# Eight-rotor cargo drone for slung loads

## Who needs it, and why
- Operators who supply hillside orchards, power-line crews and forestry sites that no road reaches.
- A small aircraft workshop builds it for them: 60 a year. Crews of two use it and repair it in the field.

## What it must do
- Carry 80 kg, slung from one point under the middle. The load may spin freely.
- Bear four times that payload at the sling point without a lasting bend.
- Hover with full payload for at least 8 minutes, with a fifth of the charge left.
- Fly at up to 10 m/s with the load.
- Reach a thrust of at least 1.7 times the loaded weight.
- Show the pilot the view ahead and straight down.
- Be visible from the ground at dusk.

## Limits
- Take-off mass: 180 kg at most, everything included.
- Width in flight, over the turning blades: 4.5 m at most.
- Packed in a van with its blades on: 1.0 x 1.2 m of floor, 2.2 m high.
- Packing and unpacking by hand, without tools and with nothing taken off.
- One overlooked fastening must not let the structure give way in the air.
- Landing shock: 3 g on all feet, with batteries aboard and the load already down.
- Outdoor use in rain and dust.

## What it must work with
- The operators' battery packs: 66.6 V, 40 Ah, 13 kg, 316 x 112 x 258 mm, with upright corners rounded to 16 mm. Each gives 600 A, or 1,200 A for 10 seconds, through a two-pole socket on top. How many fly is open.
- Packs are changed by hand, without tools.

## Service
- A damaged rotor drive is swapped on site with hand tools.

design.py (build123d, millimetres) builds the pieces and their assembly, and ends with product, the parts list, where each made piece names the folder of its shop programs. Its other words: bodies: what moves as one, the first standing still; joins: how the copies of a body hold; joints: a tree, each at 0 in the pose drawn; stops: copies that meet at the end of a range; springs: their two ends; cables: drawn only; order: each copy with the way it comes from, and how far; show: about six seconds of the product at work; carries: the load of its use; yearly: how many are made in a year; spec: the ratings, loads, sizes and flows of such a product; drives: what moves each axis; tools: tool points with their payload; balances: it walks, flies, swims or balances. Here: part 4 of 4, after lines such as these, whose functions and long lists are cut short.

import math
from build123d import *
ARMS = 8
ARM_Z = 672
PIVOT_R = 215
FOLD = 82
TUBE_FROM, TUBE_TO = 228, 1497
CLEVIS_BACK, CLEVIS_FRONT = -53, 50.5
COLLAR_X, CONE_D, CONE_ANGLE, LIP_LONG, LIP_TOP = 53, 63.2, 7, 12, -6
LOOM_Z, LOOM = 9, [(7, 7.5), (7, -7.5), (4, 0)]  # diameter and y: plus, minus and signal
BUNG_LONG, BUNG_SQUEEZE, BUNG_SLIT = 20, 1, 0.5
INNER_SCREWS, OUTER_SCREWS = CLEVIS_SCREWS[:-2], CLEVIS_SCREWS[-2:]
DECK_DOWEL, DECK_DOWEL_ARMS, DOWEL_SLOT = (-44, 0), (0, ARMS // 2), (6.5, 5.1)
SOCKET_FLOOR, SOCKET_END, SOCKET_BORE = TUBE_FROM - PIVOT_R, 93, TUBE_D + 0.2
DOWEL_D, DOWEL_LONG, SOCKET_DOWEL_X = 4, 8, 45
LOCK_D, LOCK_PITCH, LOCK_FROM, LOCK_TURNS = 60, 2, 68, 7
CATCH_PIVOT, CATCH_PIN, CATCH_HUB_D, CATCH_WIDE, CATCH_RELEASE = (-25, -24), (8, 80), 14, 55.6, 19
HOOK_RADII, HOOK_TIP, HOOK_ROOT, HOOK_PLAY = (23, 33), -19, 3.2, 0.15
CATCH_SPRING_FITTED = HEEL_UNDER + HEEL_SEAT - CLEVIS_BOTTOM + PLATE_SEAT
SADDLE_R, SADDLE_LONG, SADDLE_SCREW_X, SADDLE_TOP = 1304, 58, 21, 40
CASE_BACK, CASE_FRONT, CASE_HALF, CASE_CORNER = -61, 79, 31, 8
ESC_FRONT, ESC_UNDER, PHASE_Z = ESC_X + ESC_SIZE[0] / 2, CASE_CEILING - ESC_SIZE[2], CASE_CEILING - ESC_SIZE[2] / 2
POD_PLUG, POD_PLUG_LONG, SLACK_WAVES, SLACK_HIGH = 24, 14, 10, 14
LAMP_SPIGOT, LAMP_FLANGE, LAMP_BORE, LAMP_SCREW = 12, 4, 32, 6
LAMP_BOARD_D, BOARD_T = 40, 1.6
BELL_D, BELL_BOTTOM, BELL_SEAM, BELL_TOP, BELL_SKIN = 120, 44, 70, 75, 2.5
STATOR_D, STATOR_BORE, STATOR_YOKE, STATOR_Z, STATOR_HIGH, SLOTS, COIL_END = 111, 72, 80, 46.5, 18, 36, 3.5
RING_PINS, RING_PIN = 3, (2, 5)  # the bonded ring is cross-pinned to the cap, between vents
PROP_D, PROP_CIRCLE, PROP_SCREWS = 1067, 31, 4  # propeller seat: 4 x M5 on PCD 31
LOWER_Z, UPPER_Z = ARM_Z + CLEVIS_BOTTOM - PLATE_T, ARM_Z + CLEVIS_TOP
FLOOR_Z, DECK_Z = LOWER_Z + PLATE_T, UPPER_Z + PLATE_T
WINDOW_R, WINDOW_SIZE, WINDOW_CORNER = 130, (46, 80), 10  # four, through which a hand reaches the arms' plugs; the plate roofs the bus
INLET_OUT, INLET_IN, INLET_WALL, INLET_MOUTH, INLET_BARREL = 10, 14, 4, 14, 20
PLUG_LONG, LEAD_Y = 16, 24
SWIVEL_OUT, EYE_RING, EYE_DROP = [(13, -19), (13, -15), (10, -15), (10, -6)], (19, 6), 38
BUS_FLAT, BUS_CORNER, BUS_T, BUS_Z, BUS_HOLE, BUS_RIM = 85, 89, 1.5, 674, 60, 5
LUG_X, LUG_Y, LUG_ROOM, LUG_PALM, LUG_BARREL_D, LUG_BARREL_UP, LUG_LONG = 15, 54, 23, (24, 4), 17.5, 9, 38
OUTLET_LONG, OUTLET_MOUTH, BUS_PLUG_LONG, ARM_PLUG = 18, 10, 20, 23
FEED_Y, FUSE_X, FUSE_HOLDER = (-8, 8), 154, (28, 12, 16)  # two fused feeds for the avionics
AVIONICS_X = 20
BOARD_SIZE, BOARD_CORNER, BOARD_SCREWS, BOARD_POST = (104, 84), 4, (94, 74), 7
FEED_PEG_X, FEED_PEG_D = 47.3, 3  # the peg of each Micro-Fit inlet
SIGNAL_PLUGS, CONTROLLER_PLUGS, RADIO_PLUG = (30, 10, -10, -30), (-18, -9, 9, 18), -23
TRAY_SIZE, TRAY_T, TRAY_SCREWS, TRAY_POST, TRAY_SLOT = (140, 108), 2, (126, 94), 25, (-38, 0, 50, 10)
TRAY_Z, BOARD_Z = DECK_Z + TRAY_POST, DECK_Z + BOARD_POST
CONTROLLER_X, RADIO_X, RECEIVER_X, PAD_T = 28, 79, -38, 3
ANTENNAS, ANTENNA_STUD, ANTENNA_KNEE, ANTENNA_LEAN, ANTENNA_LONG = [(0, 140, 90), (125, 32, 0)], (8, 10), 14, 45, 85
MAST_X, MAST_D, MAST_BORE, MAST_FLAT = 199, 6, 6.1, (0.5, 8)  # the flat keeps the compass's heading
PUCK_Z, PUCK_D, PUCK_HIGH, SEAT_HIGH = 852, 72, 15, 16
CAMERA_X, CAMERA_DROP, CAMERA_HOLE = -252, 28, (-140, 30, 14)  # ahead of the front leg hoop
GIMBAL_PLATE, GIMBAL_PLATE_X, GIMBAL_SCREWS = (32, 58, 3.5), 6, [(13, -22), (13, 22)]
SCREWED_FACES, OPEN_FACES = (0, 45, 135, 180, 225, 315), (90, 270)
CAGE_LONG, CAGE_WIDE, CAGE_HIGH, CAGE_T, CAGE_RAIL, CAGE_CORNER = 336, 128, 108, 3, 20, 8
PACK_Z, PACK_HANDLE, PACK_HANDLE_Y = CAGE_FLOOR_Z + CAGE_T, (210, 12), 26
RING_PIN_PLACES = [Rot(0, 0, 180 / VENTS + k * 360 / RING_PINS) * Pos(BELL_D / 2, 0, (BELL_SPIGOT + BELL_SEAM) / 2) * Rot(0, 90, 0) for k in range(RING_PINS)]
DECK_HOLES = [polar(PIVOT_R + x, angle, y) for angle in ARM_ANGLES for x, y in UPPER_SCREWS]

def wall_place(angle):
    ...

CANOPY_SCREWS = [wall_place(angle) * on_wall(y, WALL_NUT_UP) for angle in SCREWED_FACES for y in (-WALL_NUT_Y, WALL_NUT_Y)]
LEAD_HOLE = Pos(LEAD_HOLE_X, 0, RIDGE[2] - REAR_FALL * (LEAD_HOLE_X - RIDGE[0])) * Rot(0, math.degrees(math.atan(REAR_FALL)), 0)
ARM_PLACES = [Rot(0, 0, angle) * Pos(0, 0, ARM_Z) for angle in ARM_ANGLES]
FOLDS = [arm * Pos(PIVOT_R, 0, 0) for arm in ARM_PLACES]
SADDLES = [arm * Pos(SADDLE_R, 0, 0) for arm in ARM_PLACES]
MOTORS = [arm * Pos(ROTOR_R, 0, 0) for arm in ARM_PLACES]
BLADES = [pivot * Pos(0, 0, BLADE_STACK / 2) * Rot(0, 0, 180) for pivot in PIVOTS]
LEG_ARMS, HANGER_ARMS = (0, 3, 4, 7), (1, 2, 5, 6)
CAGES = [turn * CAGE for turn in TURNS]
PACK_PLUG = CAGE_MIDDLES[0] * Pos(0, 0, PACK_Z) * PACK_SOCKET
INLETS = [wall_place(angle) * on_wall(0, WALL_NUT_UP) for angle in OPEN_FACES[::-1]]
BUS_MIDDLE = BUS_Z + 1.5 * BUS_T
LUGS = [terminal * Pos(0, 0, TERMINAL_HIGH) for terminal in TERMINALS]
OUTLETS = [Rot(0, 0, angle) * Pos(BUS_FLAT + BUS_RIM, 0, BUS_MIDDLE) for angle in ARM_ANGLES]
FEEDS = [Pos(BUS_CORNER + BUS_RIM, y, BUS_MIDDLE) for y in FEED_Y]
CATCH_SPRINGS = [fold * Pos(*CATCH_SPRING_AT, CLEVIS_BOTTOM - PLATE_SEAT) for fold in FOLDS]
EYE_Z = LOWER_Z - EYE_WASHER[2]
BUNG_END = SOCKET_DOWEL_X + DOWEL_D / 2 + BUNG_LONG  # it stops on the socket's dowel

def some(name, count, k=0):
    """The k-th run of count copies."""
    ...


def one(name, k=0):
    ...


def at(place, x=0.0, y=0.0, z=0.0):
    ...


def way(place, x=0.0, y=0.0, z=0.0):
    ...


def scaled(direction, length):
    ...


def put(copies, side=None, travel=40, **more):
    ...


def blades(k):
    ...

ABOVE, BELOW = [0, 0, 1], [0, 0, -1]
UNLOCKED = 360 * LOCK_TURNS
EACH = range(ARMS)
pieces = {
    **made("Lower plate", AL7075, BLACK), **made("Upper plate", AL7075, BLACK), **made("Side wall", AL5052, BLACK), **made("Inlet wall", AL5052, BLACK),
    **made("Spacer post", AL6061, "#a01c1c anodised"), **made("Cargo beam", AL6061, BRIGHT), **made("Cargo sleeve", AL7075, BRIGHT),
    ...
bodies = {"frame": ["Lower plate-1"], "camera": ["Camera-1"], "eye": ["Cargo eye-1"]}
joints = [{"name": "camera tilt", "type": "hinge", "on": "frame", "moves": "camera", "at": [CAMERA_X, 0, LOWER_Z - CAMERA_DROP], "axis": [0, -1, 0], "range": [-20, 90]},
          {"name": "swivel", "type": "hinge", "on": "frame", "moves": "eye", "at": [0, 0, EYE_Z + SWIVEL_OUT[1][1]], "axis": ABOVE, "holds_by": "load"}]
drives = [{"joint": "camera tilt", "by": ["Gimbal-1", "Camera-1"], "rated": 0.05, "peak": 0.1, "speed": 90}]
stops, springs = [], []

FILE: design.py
joins = [
    *[[nut, one("Side wall", n // 2), "press"] for n, nut in enumerate(some("Clinch nut", 12))],
    *[[nut, (some("Side wall", 6) + some("Inlet wall", 2))[n // 2], "press"] for n, nut in enumerate(some("Foot nut", 16))],
    *[[nut, one("Inlet wall", n // 2), "press"] for n, nut in enumerate(some("Inlet nut", 4))],
    *[[outlet, plate, "solder"] for outlet in some("Arm outlet", ARMS) + some("Avionics outlet", 2) for plate in some("Bus plate", 2)],
    *[[terminal, one("Bus plate", n // 2), "solder"] for n, terminal in enumerate(some("Bus terminal", 4))],
    *[[pin, one("Clevis", k), "press"] for pin, k in zip(some("Deck dowel", 2), DECK_DOWEL_ARMS)],
    *[[plug, "Upper plate-1", "snap"] for plug in some("Deck plug", 4)], ["Rain strip-1", "Upper plate-1", "glue"],
    # plugs hold by their sprung contacts and latches, and come out by hand
    *[[one("Arm plug", k), one("Arm outlet", k), "press"] for k in EACH], *[[one("Avionics plug", n), one("Avionics outlet", n), "press"] for n in range(2)],
    *[[one(plug, k), one("Speed controller", k), "press"] for k in EACH for plug in ("Phase plug", "Pod plug")],
    ["Inlet plug-1", "Inlet socket-1", "press"], ["Pack plug-1", "Battery pack-1", "press"], ["Inlet cap-1", "Inlet socket-2", "press"],
    ["Camera grommet-1", "Lower plate-1", "snap"], ["Canopy grommet-1", "Canopy-1", "snap"], ["Puck seat-1", "Mast-1", "glue"],
    # the avionics stick on with double-sided tape
    ["Flight controller-1", "Damping pad-1", "glue"], ["Satellite puck-1", "Puck seat-1", "glue"],
    *[[unit, "Avionics tray-1", "glue"] for unit in ("Damping pad-1", "Radio-1", "Backup receiver-1")],
    *[[fuse, "Cargo beam-1", "glue"] for fuse in some("Avionics fuse", 2)],
    *[[one("Cross rail", n), one("Leg hoop", n), "weld"] for n in range(2)],  # TIG
    *[[wrap, one("Skid", n // 2), "glue"] for n, wrap in enumerate(some("Foot wrap", 4))],
    *[[plug, one("Hanger", n), "press"] for plug, n in zip(some("Tube plug", 4), (1, 0, 0, 1))],
    # the straps loop round the rails and close on themselves by hook and loop
    *[["Long strap-1", end, "tie"] for end in some("Cage end", 2)], ["Cross strap-1", "Cage inner side-1", "tie"], ["Cross strap-1", "Cage outer side-1", "tie"],
]
for k in EACH:
    n, arm = k + 1, ARM_PLACES[k]
    bodies[f"arm {n}"] = [
        *[one(name, k) for name in ("Arm socket", "Socket dowel", "Arm tube", "Controller saddle", "Saddle cap", "Controller case", "Speed controller", "Motor mount",
                                    "Mount dowel", "Motor cap", "Lamp holder", "Lamp board", "Lamp lens", "Motor base", "Stator",
                                    "Phase plug", "Pod plug", "Slot grommet", "Arm bung", "Bearing spring")],
        *[copy for name in ("Hinge bush", "Lamp screw", "Bearing outer ring") for copy in some(name, 2, k)],
        *[copy for name in ("Saddle screw", "Case screw", "Mount screw", "Motor screw") for copy in some(name, 4, k)]]
    bodies[f"collar {n}"] = [one("Lock collar", k), one("Collar seal", k)]
    bodies[f"catch {n}"] = [one("Stow catch", k)]
    bodies[f"rotor {n}"] = [
        *[one(name, k) for name in ("Rotor cap", "Magnet ring", "Motor shaft", "Circlip", "Propeller hub", "Propeller plate")],
        *some("Hub screw", PROP_SCREWS, k), *some("Ring pin", RING_PINS, k),
        *[copy for name in ("Bearing inner ring", "Blade sleeve", "Lower blade washer", "Upper blade washer", "Blade spring", "Blade screw", "Blade nut") for copy in some(name, 2, k)]]
    # The collar holds the arm down, and the stow catch backs it. Raised, it stands between the bridge and the stow catch, and all eight with their propellers are clear of each other.
    joints += [
        {"name": f"fold {n}", "type": "hinge", "on": "frame", "moves": f"arm {n}", "at": at(FOLDS[k]), "axis": way(arm, y=-1), "range": [0, FOLD],
         "after": {f"lock {n}": UNLOCKED, f"catch {n}": CATCH_RELEASE}, "holds_by": [one("Stow catch", k), one("Arm socket", k)]},
        {"name": f"catch {n}", "type": "hinge", "on": "frame", "moves": f"catch {n}", "at": at(FOLDS[k], CATCH_PIVOT[0], 0, CATCH_PIVOT[1]), "axis": way(arm, y=-1),
         "range": [0, CATCH_RELEASE]},
        {"name": f"lock {n}", "type": "screw", "on": f"arm {n}", "moves": f"collar {n}", "at": at(FOLDS[k], COLLAR_X), "axis": way(arm, x=1), "pitch": LOCK_PITCH,
         "range": [0, 360 * (SOCKET_END - LOCK_FROM + 1) / LOCK_PITCH], "comes_out": True},
        {"name": f"rotor {n}", "type": "hinge", "on": f"arm {n}", "moves": f"rotor {n}", "at": at(MOTORS[k], z=BELL_BOTTOM), "axis": BELOW if k % 2 else ABOVE}]
    stops += [{"joint": f"fold {n}", "at": angle, "between": [one("Arm socket", k), one("Clevis", k)]} for angle in (0, FOLD)]
    stops += [{"joint": f"catch {n}", "at": angle, "between": [one("Stow catch", k), "Lower plate-1"]} for angle in (0, CATCH_RELEASE)]
    springs.append({"copy": one("Catch spring", k), "from": ["frame", at(CATCH_SPRINGS[k])], "to": [f"catch {n}", at(CATCH_SPRINGS[k], z=CATCH_SPRING_FITTED)]})
    drives.append({"joint": f"rotor {n}", "by": [one("Stator", k), one("Magnet ring", k)], "rated": 12.5, "peak": 26, "speed": 3450 * 6})
    for side, (letter, blade) in enumerate(zip("ab", blades(k))):
        bodies[f"blade {n}{letter}"] = [blade]
        joints.append({"name": f"blade {n}{letter}", "type": "hinge", "on": f"rotor {n}", "moves": f"blade {n}{letter}", "at": at(BLADES[2 * k + side]),
                       "axis": BELOW if side else ABOVE, "range": [0, 180], "holds_by": [one("Upper blade washer", 2 * k + side), blade]})
    joins += [
        *[[bush, one("Arm socket", k), "press"] for bush in some("Hinge bush", 2, k)],
        *[[pin, one("Clevis", k), "press"] for pin in some("Clevis dowel", 2, k) + [one("Catch pin", k)]],
        *[[pin, one("Rotor cap", k), "press"] for pin in some("Ring pin", RING_PINS, k)],
        [one("Bearing outer ring", 2 * k), one("Motor base", k), "press"],
        *[[ring, one("Motor shaft", k), "press"] for ring in some("Bearing inner ring", 2, k)],
        *[[one(a, k), one(b, k), how] for a, b, how in (
            ("Arm tube", "Arm socket", "glue"), ("Socket dowel", "Arm socket", "press"), ("Mount dowel", "Motor mount", "press"), ("Speed controller", "Controller case", "glue"),
            ("Lamp board", "Lamp holder", "glue"), ("Lamp lens", "Lamp holder", "glue"), ("Stator", "Motor base", "glue"), ("Magnet ring", "Rotor cap", "glue"), ("Motor shaft", "Rotor cap", "press"),
            ("Circlip", "Motor shaft", "snap"), ("Slot grommet", "Arm tube", "press"), ("Pod plug", "Slot grommet", "press"), ("Arm bung", "Arm tube", "press"),
            ("Fold grommet", "Clevis", "snap"), ("Saddle cap", "Arm tube", "clamp"), ("Motor cap", "Arm tube", "clamp"))]]


def arm_steps(k):
    """One arm with its motor and pod, its clevis and its propeller, each built on the bench."""
    arm, n = ARM_PLACES[k], k + 1
    out, inward, left, right = way(arm, x=1), way(arm, x=-1), way(arm, y=1), way(arm, y=-1)
    bearings = list(zip(some("Bearing outer ring", 2, k), some("Bearing inner ring", 2, k)))
    return [
        # each bearing is pressed by the ring that is tight, and the lower inner ring is backed while the shaft goes in
        {"group": f"bell {n}", "steps": [
            put(one("Rotor cap", k)), put(one("Motor shaft", k), ABOVE, 50), put(one("Magnet ring", k), BELOW),
            *[put(pin, way(MOTORS[k] * place, z=1), 10) for pin, place in zip(some("Ring pin", RING_PINS, k), RING_PIN_PLACES)], put(list(bearings[1]), BELOW, 35)]},
        {"group": f"motor {n}", "steps": [
            put(one("Motor base", k)), put(list(bearings[0]), BELOW, 20), put(one("Bearing spring", k), ABOVE, 20), put(one("Stator", k), ABOVE, 30),
            put(f"@bell {n}", ABOVE, 45), put(one("Circlip", k), BELOW, 10)]},
        {"group": f"collar {n}", "steps": [put(one("Lock collar", k)), put(one("Collar seal", k), inward, 50)]},
        # Motor and controller are plugged together with the case's underside open to the hand. They are run, and go on and off the arm, as one drive.
        {"group": f"controller {n}", "steps": [put(one("Controller case", k)), put(one("Speed controller", k), BELOW, 25)]},
        {"group": f"drive {n}", "steps": [put(f"@controller {n}"), put([f"@motor {n}", one("Phase plug", k)], out, 45)]},
        {"group": f"lamp {n}", "steps": [put(one("Lamp holder", k)), put(one("Lamp board", k), out, 15), put(one("Lamp lens", k), out, 20)]},
        {"group": f"clevis {n}", "steps": [
            put(one("Clevis", k)), put(some("Clevis dowel", 2, k), BELOW, 15), *[put(one("Deck dowel", d), ABOVE, 15) for d, on in enumerate(DECK_DOWEL_ARMS) if on == k],
            put(one("Stow catch", k), BELOW, 45), put(one("Catch pin", k), left, 85)]},
        {"group": f"mount {n}", "steps": [put(one("Motor mount", k)), put(one("Mount dowel", k), ABOVE, 15)]},
        {"group": f"arm {n}", "steps": [
            # the tube is bonded and pinned, and its fillet wiped, cured and inspected, before the collar slides on from the tip
            put(one("Arm socket", k)), put(one("Hinge bush", 2 * k), left, 15), put(one("Hinge bush", 2 * k + 1), right, 15),
            put(one("Arm tube", k), out, 95), put(one("Socket dowel", k), ABOVE, 15), put(f"@collar {n}", out, TUBE_TO - PIVOT_R - COLLAR_X + 10),
            # the loom is drawn in from the tip with its bung: its pod plug comes up through the slot, and its lamp plug is mated outside the open tip
            put(one("Arm bung", k), out, TUBE_TO - PIVOT_R), put(one("Slot grommet", k), ABOVE, 15), put(one("Pod plug", k), ABOVE, 20),
            put(f"@lamp {n}", out, 20), put(one("Lamp screw", 2 * k), left, 15), put(one("Lamp screw", 2 * k + 1), right, 15),
            put(one("Controller saddle", k), ABOVE), put(one("Saddle cap", k), BELOW), put(some("Saddle screw", 4, k), BELOW),
            put(f"@mount {n}", ABOVE), put(one("Motor cap", k), BELOW), put(some("Mount screw", 4, k), BELOW),
            put(f"@drive {n}", ABOVE), put(some("Motor screw", 4, k), BELOW, 60),
            put(some("Case screw", 2, 2 * k), left, 20), put(some("Case screw", 2, 2 * k + 1), right, 20)]},
        {"group": f"propeller {n}", "steps": [
            put(one("Propeller hub", k)), put(some("Blade screw", 2, k), BELOW, 45), put(some("Blade sleeve", 2, k), ABOVE), put(some("Lower blade washer", 2, k), ABOVE),
            put(blades(k), ABOVE), put(some("Upper blade washer", 2, k), ABOVE), put(some("Blade spring", 2, k), ABOVE),
            put(one("Propeller plate", k), ABOVE), put(some("Blade nut", 2, k), ABOVE, 20)]}]


def hinge_steps(k):
    """The loom's plug is fed between the catch's hooks and through the clevis's wall; the arm follows it into the cradle, and is pinned through the hub's open sides."""
    arm = ARM_PLACES[k]
    out, open_side = way(arm, x=1), scaled(way(arm * Rot(0, 0, -180 / ARMS), x=1), 120)
    return [put(one("Arm plug", k), path=[scaled(out, 12), scaled(ABOVE, ARM_Z + LOOM_Z - BUS_MIDDLE), scaled(out, 90), scaled(ABOVE, 80)]),
            put(f"@arm {k + 1}", path=[scaled(out, LIP_LONG + 1.5), scaled(ABOVE, 80)]), put(one("Hinge pin", k), way(arm, y=1), 95),
            *[put(one(name, k), path=[scaled(way(arm, y=-1), 16), open_side]) for name in ("Hinge spring", "Hinge nut")], put(one("Fold grommet", k), way(arm, x=-1), 10)]


def inlet_steps(n):
    """The wall comes with its two leads crimped to socket and lugs; the lugs slide onto their terminals and are screwed down through the deck."""
    poles = [[one(name, n), one(name, n + 2)] for name in ("Cable lug", "Lug washer", "Lug spring", "Lug screw")]
    return [put([f"@inlet {n + 1}", *poles[0]], way(wall_place(OPEN_FACES[1 - n]), x=1), 220), *[put(copies, ABOVE, 45) for copies in poles[1:]]]


def cage_steps(n):
    cage = CAGES[n]
    out, inward, ends = way(cage, y=1), way(cage, y=-1), (way(cage, x=-1), way(cage, x=1))
    return {"group": f"cage {n + 1}", "steps": [
        put(one("Cage inner side", n)), put(one("Cage floor", n), out, 15), *[put(some("Corner post", 2, 2 * n + e), ends[e], 20) for e in (0, 1)],
        put(some("Cage side screw", 4, 2 * n), inward, 20), put(one("Cage outer side", n), out, 15), put(some("Cage side screw", 4, 2 * n + 1), out, 20),
        *[step for e in (0, 1) for step in (put(one("Cage end", 2 * n + e), ends[e], 15), put(some("Cage end screw", 4, 2 * n + e), ends[e], 20))]]}


order = [
    *[step for k in EACH for step in arm_steps(k)],
    *[{"group": f"wall {n + 1}", "steps": [put(one("Side wall", n)), put(some("Foot nut", 2, n), ABOVE, 10),
                                           put(some("Clinch nut", 2, n), way(CANOPY_SCREWS[2 * n], z=-1), 10)]} for n in range(6)],
    *[{"group": f"inlet {n + 1}", "steps": [
        put(one("Inlet wall", n)), put(some("Foot nut", 2, n + 6), ABOVE, 10), put(some("Inlet nut", 2, n), way(inlet, z=-1), 10),
        put(one("Inlet socket", n), way(inlet, z=1), 65), put(some("Inlet screw", 2, n), way(inlet, z=1), 15)]} for n, inlet in enumerate(INLETS)],
    *[{"group": f"pole {n + 1}", "steps": [put(one("Bus plate", n)), put(some("Bus terminal", 2, n), ABOVE)]} for n in range(2)],
    {"group": "bus", "steps": [
        put("@pole 2"), put("Bus insulator-1", ABOVE), put("@pole 1", ABOVE),
        *[put(one("Arm outlet", k), way(OUTLETS[k], x=1), 20) for k in EACH], put(some("Avionics outlet", 2), [1, 0, 0], 20)]},
    {"group": "deck", "steps": [put("Upper plate-1"), put("Mast foot-1", ABOVE), put("Mast screw-1", BELOW)]},
    *[{"group": f"legs {n + 1}", "steps": [put(one("Leg hoop", n)), put(one("Cross rail", n), BELOW, 110)]} for n in range(2)],
    {"group": "mast", "steps": [put("Puck seat-1"), put("Mast-1", BELOW), put("Satellite puck-1", ABOVE)]},
    {"group": "canopy", "steps": [put("Canopy-1"), put("Canopy grommet-1", way(LEAD_HOLE, z=1), 10)]},
    cage_steps(0), cage_steps(1),
    put("Lower plate-1"), put("Camera grommet-1", BELOW, 10),
    put("Cargo beam-1", ABOVE, 80), put(some("Beam screw", 2), ABOVE), put(some("Beam nut", 2), BELOW),
    put("Cargo sleeve-1", ABOVE), put("Cargo washer-1", ABOVE), put("Cargo bolt-1", ABOVE, 50), put("Eye washer-1", BELOW), put(["Eye swivel-1", "Cargo eye-1"], BELOW),
    put(some("Spacer post", 8) + some("Bus post", 4), ABOVE), put(some("Lower post screw", 12), BELOW), put("@bus", ABOVE, 60),
    put(some("Bus washer", 4), ABOVE), put(some("Bus screw", 4), ABOVE),
    put(some("Avionics plug", 2), [1, 0, 0], 15), put(some("Avionics fuse", 2), ABOVE), put(some("Catch spring", ARMS), ABOVE),
    # the bare clevises are closed between both plates, and the hub stands on its gear, before any arm goes on
    *[put(f"@clevis {k + 1}", ABOVE, 90) for k in EACH], put(some("Lower clevis screw", ARMS * len(INNER_SCREWS)), BELOW),
    put("@deck", ABOVE), put(some("Upper clevis screw", len(DECK_HOLES)) + some("Upper post screw", 8), ABOVE),
    put(some("Leg socket", 4), BELOW), put(some("Leg socket screw", 8), BELOW),
    put(some("Hanger clamp", 4), BELOW), put(some("Hanger screw", 8), BELOW),
    put(some("Hanger", 2), BELOW), put(some("Hanger cap", 4), BELOW), put(some("Hanger cap screw", 8), BELOW),
    put(["Gimbal-1", "Camera-1"], BELOW), put(some("Gimbal screw", 2), BELOW, 10),
    put("@legs 1", BELOW), put("@legs 2", BELOW), put(some("Leg cap", 4), BELOW), put(some("Leg cap screw", 8), BELOW),
    put(some("Skid", 2), BELOW, 80), *[put(one(name, n), [0, side * (1 if n % 2 else -1), 0], 50) for n in range(4) for name, side in (("Skid screw", 1), ("Skid nut", -1))],
    put(some("Foot wrap", 4), in_place="wound"), put(some("Radio antenna", 2), BELOW, 15), put(some("Antenna nut", 2), ABOVE, 15),
    *[step for k in range(ARMS // 2) for opposite in (k, k + ARMS // 2) for step in hinge_steps(opposite)],
    *[put(f"@wall {n + 1}", way(wall_place(angle), x=1)) for n, angle in enumerate(SCREWED_FACES)], *inlet_steps(0), *inlet_steps(1),
    put(some("Wall screw", 16), BELOW, 100), put(some("Deck plug", 4), ABOVE, 10), put("Rain strip-1", ABOVE),
    put(some("Board post", 4) + some("Tray post", 4), ABOVE), put("Power board-1", ABOVE), put(some("Board screw", 4), ABOVE),
    put("Avionics tray-1", ABOVE), put(some("Tray screw", 4), ABOVE), put(["Damping pad-1", "Radio-1", "Backup receiver-1"], ABOVE),
    put("Flight controller-1", ABOVE),
    *[step for n, cage in enumerate(CAGES) for step in (
        put(some("Tube plug", 2, n), way(cage, z=-1), 20), put(f"@cage {n + 1}", way(cage, y=1)), put(some("Cage bolt", 4, n), way(cage, y=1)), put(some("Cage nut", 4, n), way(cage, y=-1), 20))],
    put(some("Shelf spacer", 2), ABOVE), put("@canopy", ABOVE, 130), put(some("Shelf screw", 2), ABOVE),
    *[put(some("Canopy screw", 2, n), way(CANOPY_SCREWS[2 * n], z=1), 15) for n in range(6)],
    put("@mast", ABOVE, 50), put("Mast set screw-1", [1, 0, 0], 50), put("Inlet cap-1", way(INLETS[1], z=1), 20),
    *[put(f"@propeller {k + 1}", ABOVE) for k in EACH], put(some("Hub screw", ARMS * PROP_SCREWS), ABOVE),
    put("Battery pack-1", path=[scaled(way(CAGES[0], z=1), CAGE_HIGH - PACK_Z + 2), scaled(way(CAGES[0], y=1), 200)]),
    put("Long strap-1", in_place="tied"), put("Cross strap-1", in_place="tied"),
    put("Inlet plug-1", way(INLETS[0], z=1), 20), put("Pack plug-1", way(CAGES[0], z=1), 20),
]


def cable(d, finish, *runs):
    """Each run: the body, its place, then points in that place's coordinates, with a direction where one is set."""
    return {"d": d, "finish": finish, "through": [[body, at(place, *p[:3]), *([way(place, *p[3:])] if p[3:] else [])] for body, place, *points in runs for p in points]}


def arm_cables(k):
    """The loom lies in waves in the tube: slack for the fold, and to draw pod plug and lamp plug out."""
    arm, fold, saddle, body = ARM_PLACES[k], FOLDS[k], SADDLES[k], f"arm {k + 1}"
    x, sign = SIGNAL_PLUGS[min(k, ARMS - 1 - k)], 1 if k < ARMS / 2 else -1
    along, plug_z = math.copysign(1, x), ESC_UNDER - POD_PLUG_LONG
    wave = (SADDLE_R - PIVOT_R - BUNG_END) / (SLACK_WAVES + 2)

    def loom(y, plug_x, plug_y):
        return (("frame", fold, (CLEVIS_BACK - 2, y, LOOM_Z, 1, 0, 0), (HOOK_TIP, y, LOOM_Z, 1, 0, 0)),
                (body, fold, (BUNG_END - BUNG_LONG, y, LOOM_Z, 1, 0, 0), (BUNG_END + DOWEL_D, y, LOOM_Z, 1, 0, 0),
                 *[(BUNG_END + (n + 1) * wave, y, -SLACK_HIGH * (-1) ** n, 1, 0, 0) for n in range(SLACK_WAVES)]),
                (body, saddle, (plug_x - 26, plug_y, plug_z - 26, 1, 0, 0), (plug_x, plug_y, plug_z, 0, 0, 1)))

    if k in LEG_ARMS:
        to_arm = [(along * 30, sign * 98, DECK_Z + 7, 0, sign, 0), (along * 34, sign * 116, UPPER_Z - 1, along * 0.7, sign * 0.6, -1),
                  (along * 85, sign * 108, 697, along, -0.6 * sign, 0), (along * 122, sign * 56, 691, along, -0.4 * sign, -0.3)]
    else:
        to_arm = [(along * 16, sign * 104, DECK_Z + 9, 0, sign, 0), (along * 31, sign * 126, UPPER_Z - 4, along, sign * 0.4, -1)]
    return [
        *[cable(d, colour, ("frame", arm, (BUS_FLAT + BUS_RIM + OUTLET_LONG + BUS_PLUG_LONG, y, BUS_MIDDLE - ARM_Z, 1, 0, 0)), *loom(y, 1, 0.6 * y))
          for colour, (d, y) in zip(("red rubber", "black rubber"), LOOM)],
        cable(LOOM[2][0], "grey rubber", ("frame", HERE, (AVIONICS_X + x, sign * BOARD_SIZE[1] / 2, BOARD_Z + 4, 0, sign, 0), *to_arm), *loom(0, -8, 0)),
        *[cable(6.5, "black rubber", (body, saddle, (ESC_FRONT + BUS_PLUG_LONG, y, PHASE_Z, 1, 0, 0), (CASE_FRONT, y, 36.5, 1, 0, 0)),
                (body, MOTORS[k], (-45, y, STATOR_Z - COIL_END, 1, 0, 1))) for y in (-7, 0, 7)],
        cable(3, "grey rubber", (body, saddle, (9, 0, plug_z, 0, 0, -1), *[(40 + 42 * n, SLACK_HIGH * (-1) ** n, 0, 1, 0, 0) for n in range(4)]),
              (body, arm, (TUBE_TO + LAMP_FLANGE - BOARD_T, 0, 0, 1, 0, 0)))]


def feed_cables(n):
    """From the bus to the fuse, and on to the power board."""
    half = FUSE_HOLDER[0] / 2
    return [cable(2.5, colour, *run) for colour, dy in (("red rubber", 1.5), ("black rubber", -1.5)) for y in [FEED_Y[n] + dy] for run in (
        [("frame", FEEDS[n], (OUTLET_LONG + BUS_PLUG_LONG, dy, 0, 1, 0, 0)), ("frame", HERE, (FUSE_X - half, y, BUS_MIDDLE, 1, 0, 0))],
        [("frame", HERE, (FUSE_X + half, y, BUS_MIDDLE, 1, 0, 0), (180, y, 686, 0, 0, 1), (165, y, 699, -1, 0, 0.2), (WINDOW_R, y, UPPER_Z + 2, -2, 0, 1), (AVIONICS_X + FEED_PEG_X, y, BOARD_Z + 4, -1, 0, 0))])]


HERE, TRAY = Location(), Pos(0, 0, TRAY_Z + TRAY_T)
# Rails
# 66.6 V (75.6 full): pack > pack plug > two sleeved 95 mm2 leads > inlet plug and socket > lugs > terminals > bus plates. The pack has the fuse.
#   With 80 kg and both packs the aircraft draws 395 A in hover and 1,180 A at full throttle, which is 198 A and 590 A through each 600 A path.
#   Either path alone carries the hover and a 1.3 g climb (585 A). The far inlet, capped here, is the near one turned half round, plus on the same hand.
#   Each arm: bus outlet > two 8 AWG leads, 49 A in hover, 147 A peak > pod plug > speed controller, which limits the current > phase plug
#   > three 8 AWG leads, 70 A in hover, 163 A peak > stator.
#   Each rotor: 194 N, 11.1 N m and 2.8 kW at 2,400 rpm in that hover; 400 N and 23 N m at 3,450 rpm.
# Two avionics feeds, A and B, each bus outlet > 3 A fuse > latched inlet of the power board, where each converter has a fuse and a surge clamp of its own.
# 5 V 1 A, once from each feed: flight controller, which feeds both satellite receivers.
# 12 V 1 A, once from each feed: both reach the radio through diodes, so either keeps it alive. The gimbal camera hangs on B alone, behind a 0.5 A fuse of its own.
# 12 V 0.1 A, from each speed controller through its pod plug: its lamp.
# Battery voltage: one divider on each feed, ahead of the converters' fuses and resistors, to that feed's supply plug of the flight controller.
# Pulse width and CAN: flight controller > power board > one shielded cable to each speed controller, which reports current and speed.
# Video and tilt signal: camera > power board > radio > two coaxial leads > antennas.
# The motors are sensorless and have no brake. There is no stop button: the radio disarms them, and the pack plug isolates the aircraft.
cables = [
    *[c for k in EACH for c in arm_cables(k)],
    *[cable(22, "black rubber", ("frame", INLETS[0], (0, y, INLET_OUT + PLUG_LONG, 0, 0, 1)), ("frame", PACK_PLUG, (0, y, PLUG_LONG, 0, 0, -1))) for y in (-LEAD_Y, LEAD_Y)],
    *[cable(18, colour, ("frame", inlet, (0, y, -INLET_IN - INLET_BARREL, 0, 0, -1)), ("frame", lug, (0, LUG_LONG, LUG_BARREL_UP, 0, -1, 0)))
      for colour, y, lugs in (("red rubber", LUG_X, LUGS[:2]), ("black rubber", -LUG_X, LUGS[2:])) for inlet, lug in zip(INLETS, lugs)],
    *feed_cables(0), *feed_cables(1),
    *[cable(2.5, "grey rubber", ("frame", HERE, (AVIONICS_X + TRAY_SLOT[0], y, BOARD_Z + BOARD_T, 0, 0, 1)), ("frame", TRAY, (AVIONICS_X + TRAY_SLOT[0], y, 2, 0, 0, 1), (CONTROLLER_X - 38, y, 12, 1, 0, 0)))
      for y in CONTROLLER_PLUGS],
    cable(1.5, "black rubber", ("frame", TRAY, (RECEIVER_X + 11, 0, 6, 1, 0, 0), (CONTROLLER_X - 38, 0, 6, 1, 0, 0))),
    cable(2, "black rubber", ("frame", TRAY, (RADIO_X, 12, 12, 0, 0, 1), (CONTROLLER_X + 38, 12, 20, -1, 0, 0))),
    cable(3, "black rubber", ("frame", HERE, (AVIONICS_X + BOARD_SIZE[0] / 2, RADIO_PLUG, BOARD_Z + 4, 1, 0, 0), (101, RADIO_PLUG, TRAY_Z - 2, 0, 0, 1)), ("frame", TRAY, (RADIO_X + 10, RADIO_PLUG, 7, -1, 0, 0))),
    cable(2, "black rubber", ("frame", TRAY, (RADIO_X - 4, 26, 6, 0, 1, 0), (45, 68, 4, -1, 1, -0.1)),
          ("frame", HERE, (0, 108, 730, 0, 1, -0.4), (0, 136, UPPER_Z, 0, 0.3, -1), (*ANTENNAS[0][:2], LOWER_Z + ANTENNA_STUD[1], 0, 0, -1))),
    cable(2, "black rubber", ("frame", TRAY, (RADIO_X + 10, 20, 6, 1, 0, 0)),
          ("frame", HERE, (124, 22, UPPER_Z, 0.2, 0, -1), (*ANTENNAS[1][:2], LOWER_Z + ANTENNA_STUD[1], 0, 0, -1))),
    cable(3, "black rubber", ("frame", HERE, (MAST_X + PUCK_D / 2 - 4, 0, PUCK_Z + 1, 1, 0, -2), (MAST_X + PUCK_D / 2, 0, 815, 0, 0, -1)),
          ("frame", LEAD_HOLE, (0, 0, 8, 0, 0, -1), (0, 0, -5, 0, 0, -1)), ("frame", HERE, (MAST_X - 4, 22, 724, -1, 0, 0)),
          ("frame", TRAY, (RADIO_X + 20, 0, 18, -1, 0, 0), (CONTROLLER_X + 38, 0, 18, -1, 0, 0))),
    cable(3, "black rubber", ("frame", HERE, (CAMERA_X + GIMBAL_PLATE_X + GIMBAL_PLATE[0] / 2, 15, LOWER_Z - 2, 1, 0, 0), (-200, 15, LOWER_Z - 4, 1, 0, -0.2),
                              (-155, 25, LOWER_Z - 18, 1, 0.3, 0), (*CAMERA_HOLE[:2], LOWER_Z - 4, 0, 0, 1), (*CAMERA_HOLE[:2], FLOOR_Z + 12, 0, 0, 1),
                              (-140, 8, 695, 0.1, -0.3, 1), (-118, 0, DECK_Z + 7, 1, 0, 0.2), (AVIONICS_X - BOARD_SIZE[0] / 2, 0, BOARD_Z + 4, 1, 0, 0))),
]

product = {
    "name": "Eight-arm cargo multirotor, 80 kg payload",
    "yearly": 60,
    "pieces": pieces, "bodies": bodies, "joins": joins, "joints": joints, "stops": stops, "springs": springs, "drives": drives, "order": order, "cables": cables,
    "balances": True,
    "tools": [{"on": "Cargo eye-1", "at": [0, 0, EYE_Z - EYE_DROP - EYE_RING[0] + EYE_RING[1]], "payload_kg": 80}],
    "carries": [{"on": ["Cargo eye-1"], "newtons": 800}],
    "spec": {"grams": 48000 + 13000, "volts": 66.6},  # the aircraft and the one pack that is fitted
    "show": [
        {"move": {**{f"lock {k + 1}": UNLOCKED for k in EACH}, **{f"catch {k + 1}": CATCH_RELEASE for k in EACH}}, "seconds": 0.4},
        {"move": {f"fold {k + 1}": FOLD for k in EACH}, "seconds": 1},
        {"move": {f"catch {k + 1}": 0 for k in EACH}, "seconds": 0.2},
        {"move": {f"catch {k + 1}": CATCH_RELEASE for k in EACH}, "seconds": 0.2},
        {"move": {f"fold {k + 1}": 0 for k in EACH}, "seconds": 1},
        {"move": {f"{name} {k + 1}": 0 for name in ("lock", "catch") for k in EACH}, "seconds": 0.4},
        {"move": {f"blade {k + 1}{letter}": 90 for k in EACH for letter in "ab"}, "seconds": 0.8},
        {"light": True, "seconds": 0.2},
        {"move": {**{f"rotor {k + 1}": 1440 for k in EACH}, "camera tilt": 70}, "seconds": 2.4, "steady": True}],
}
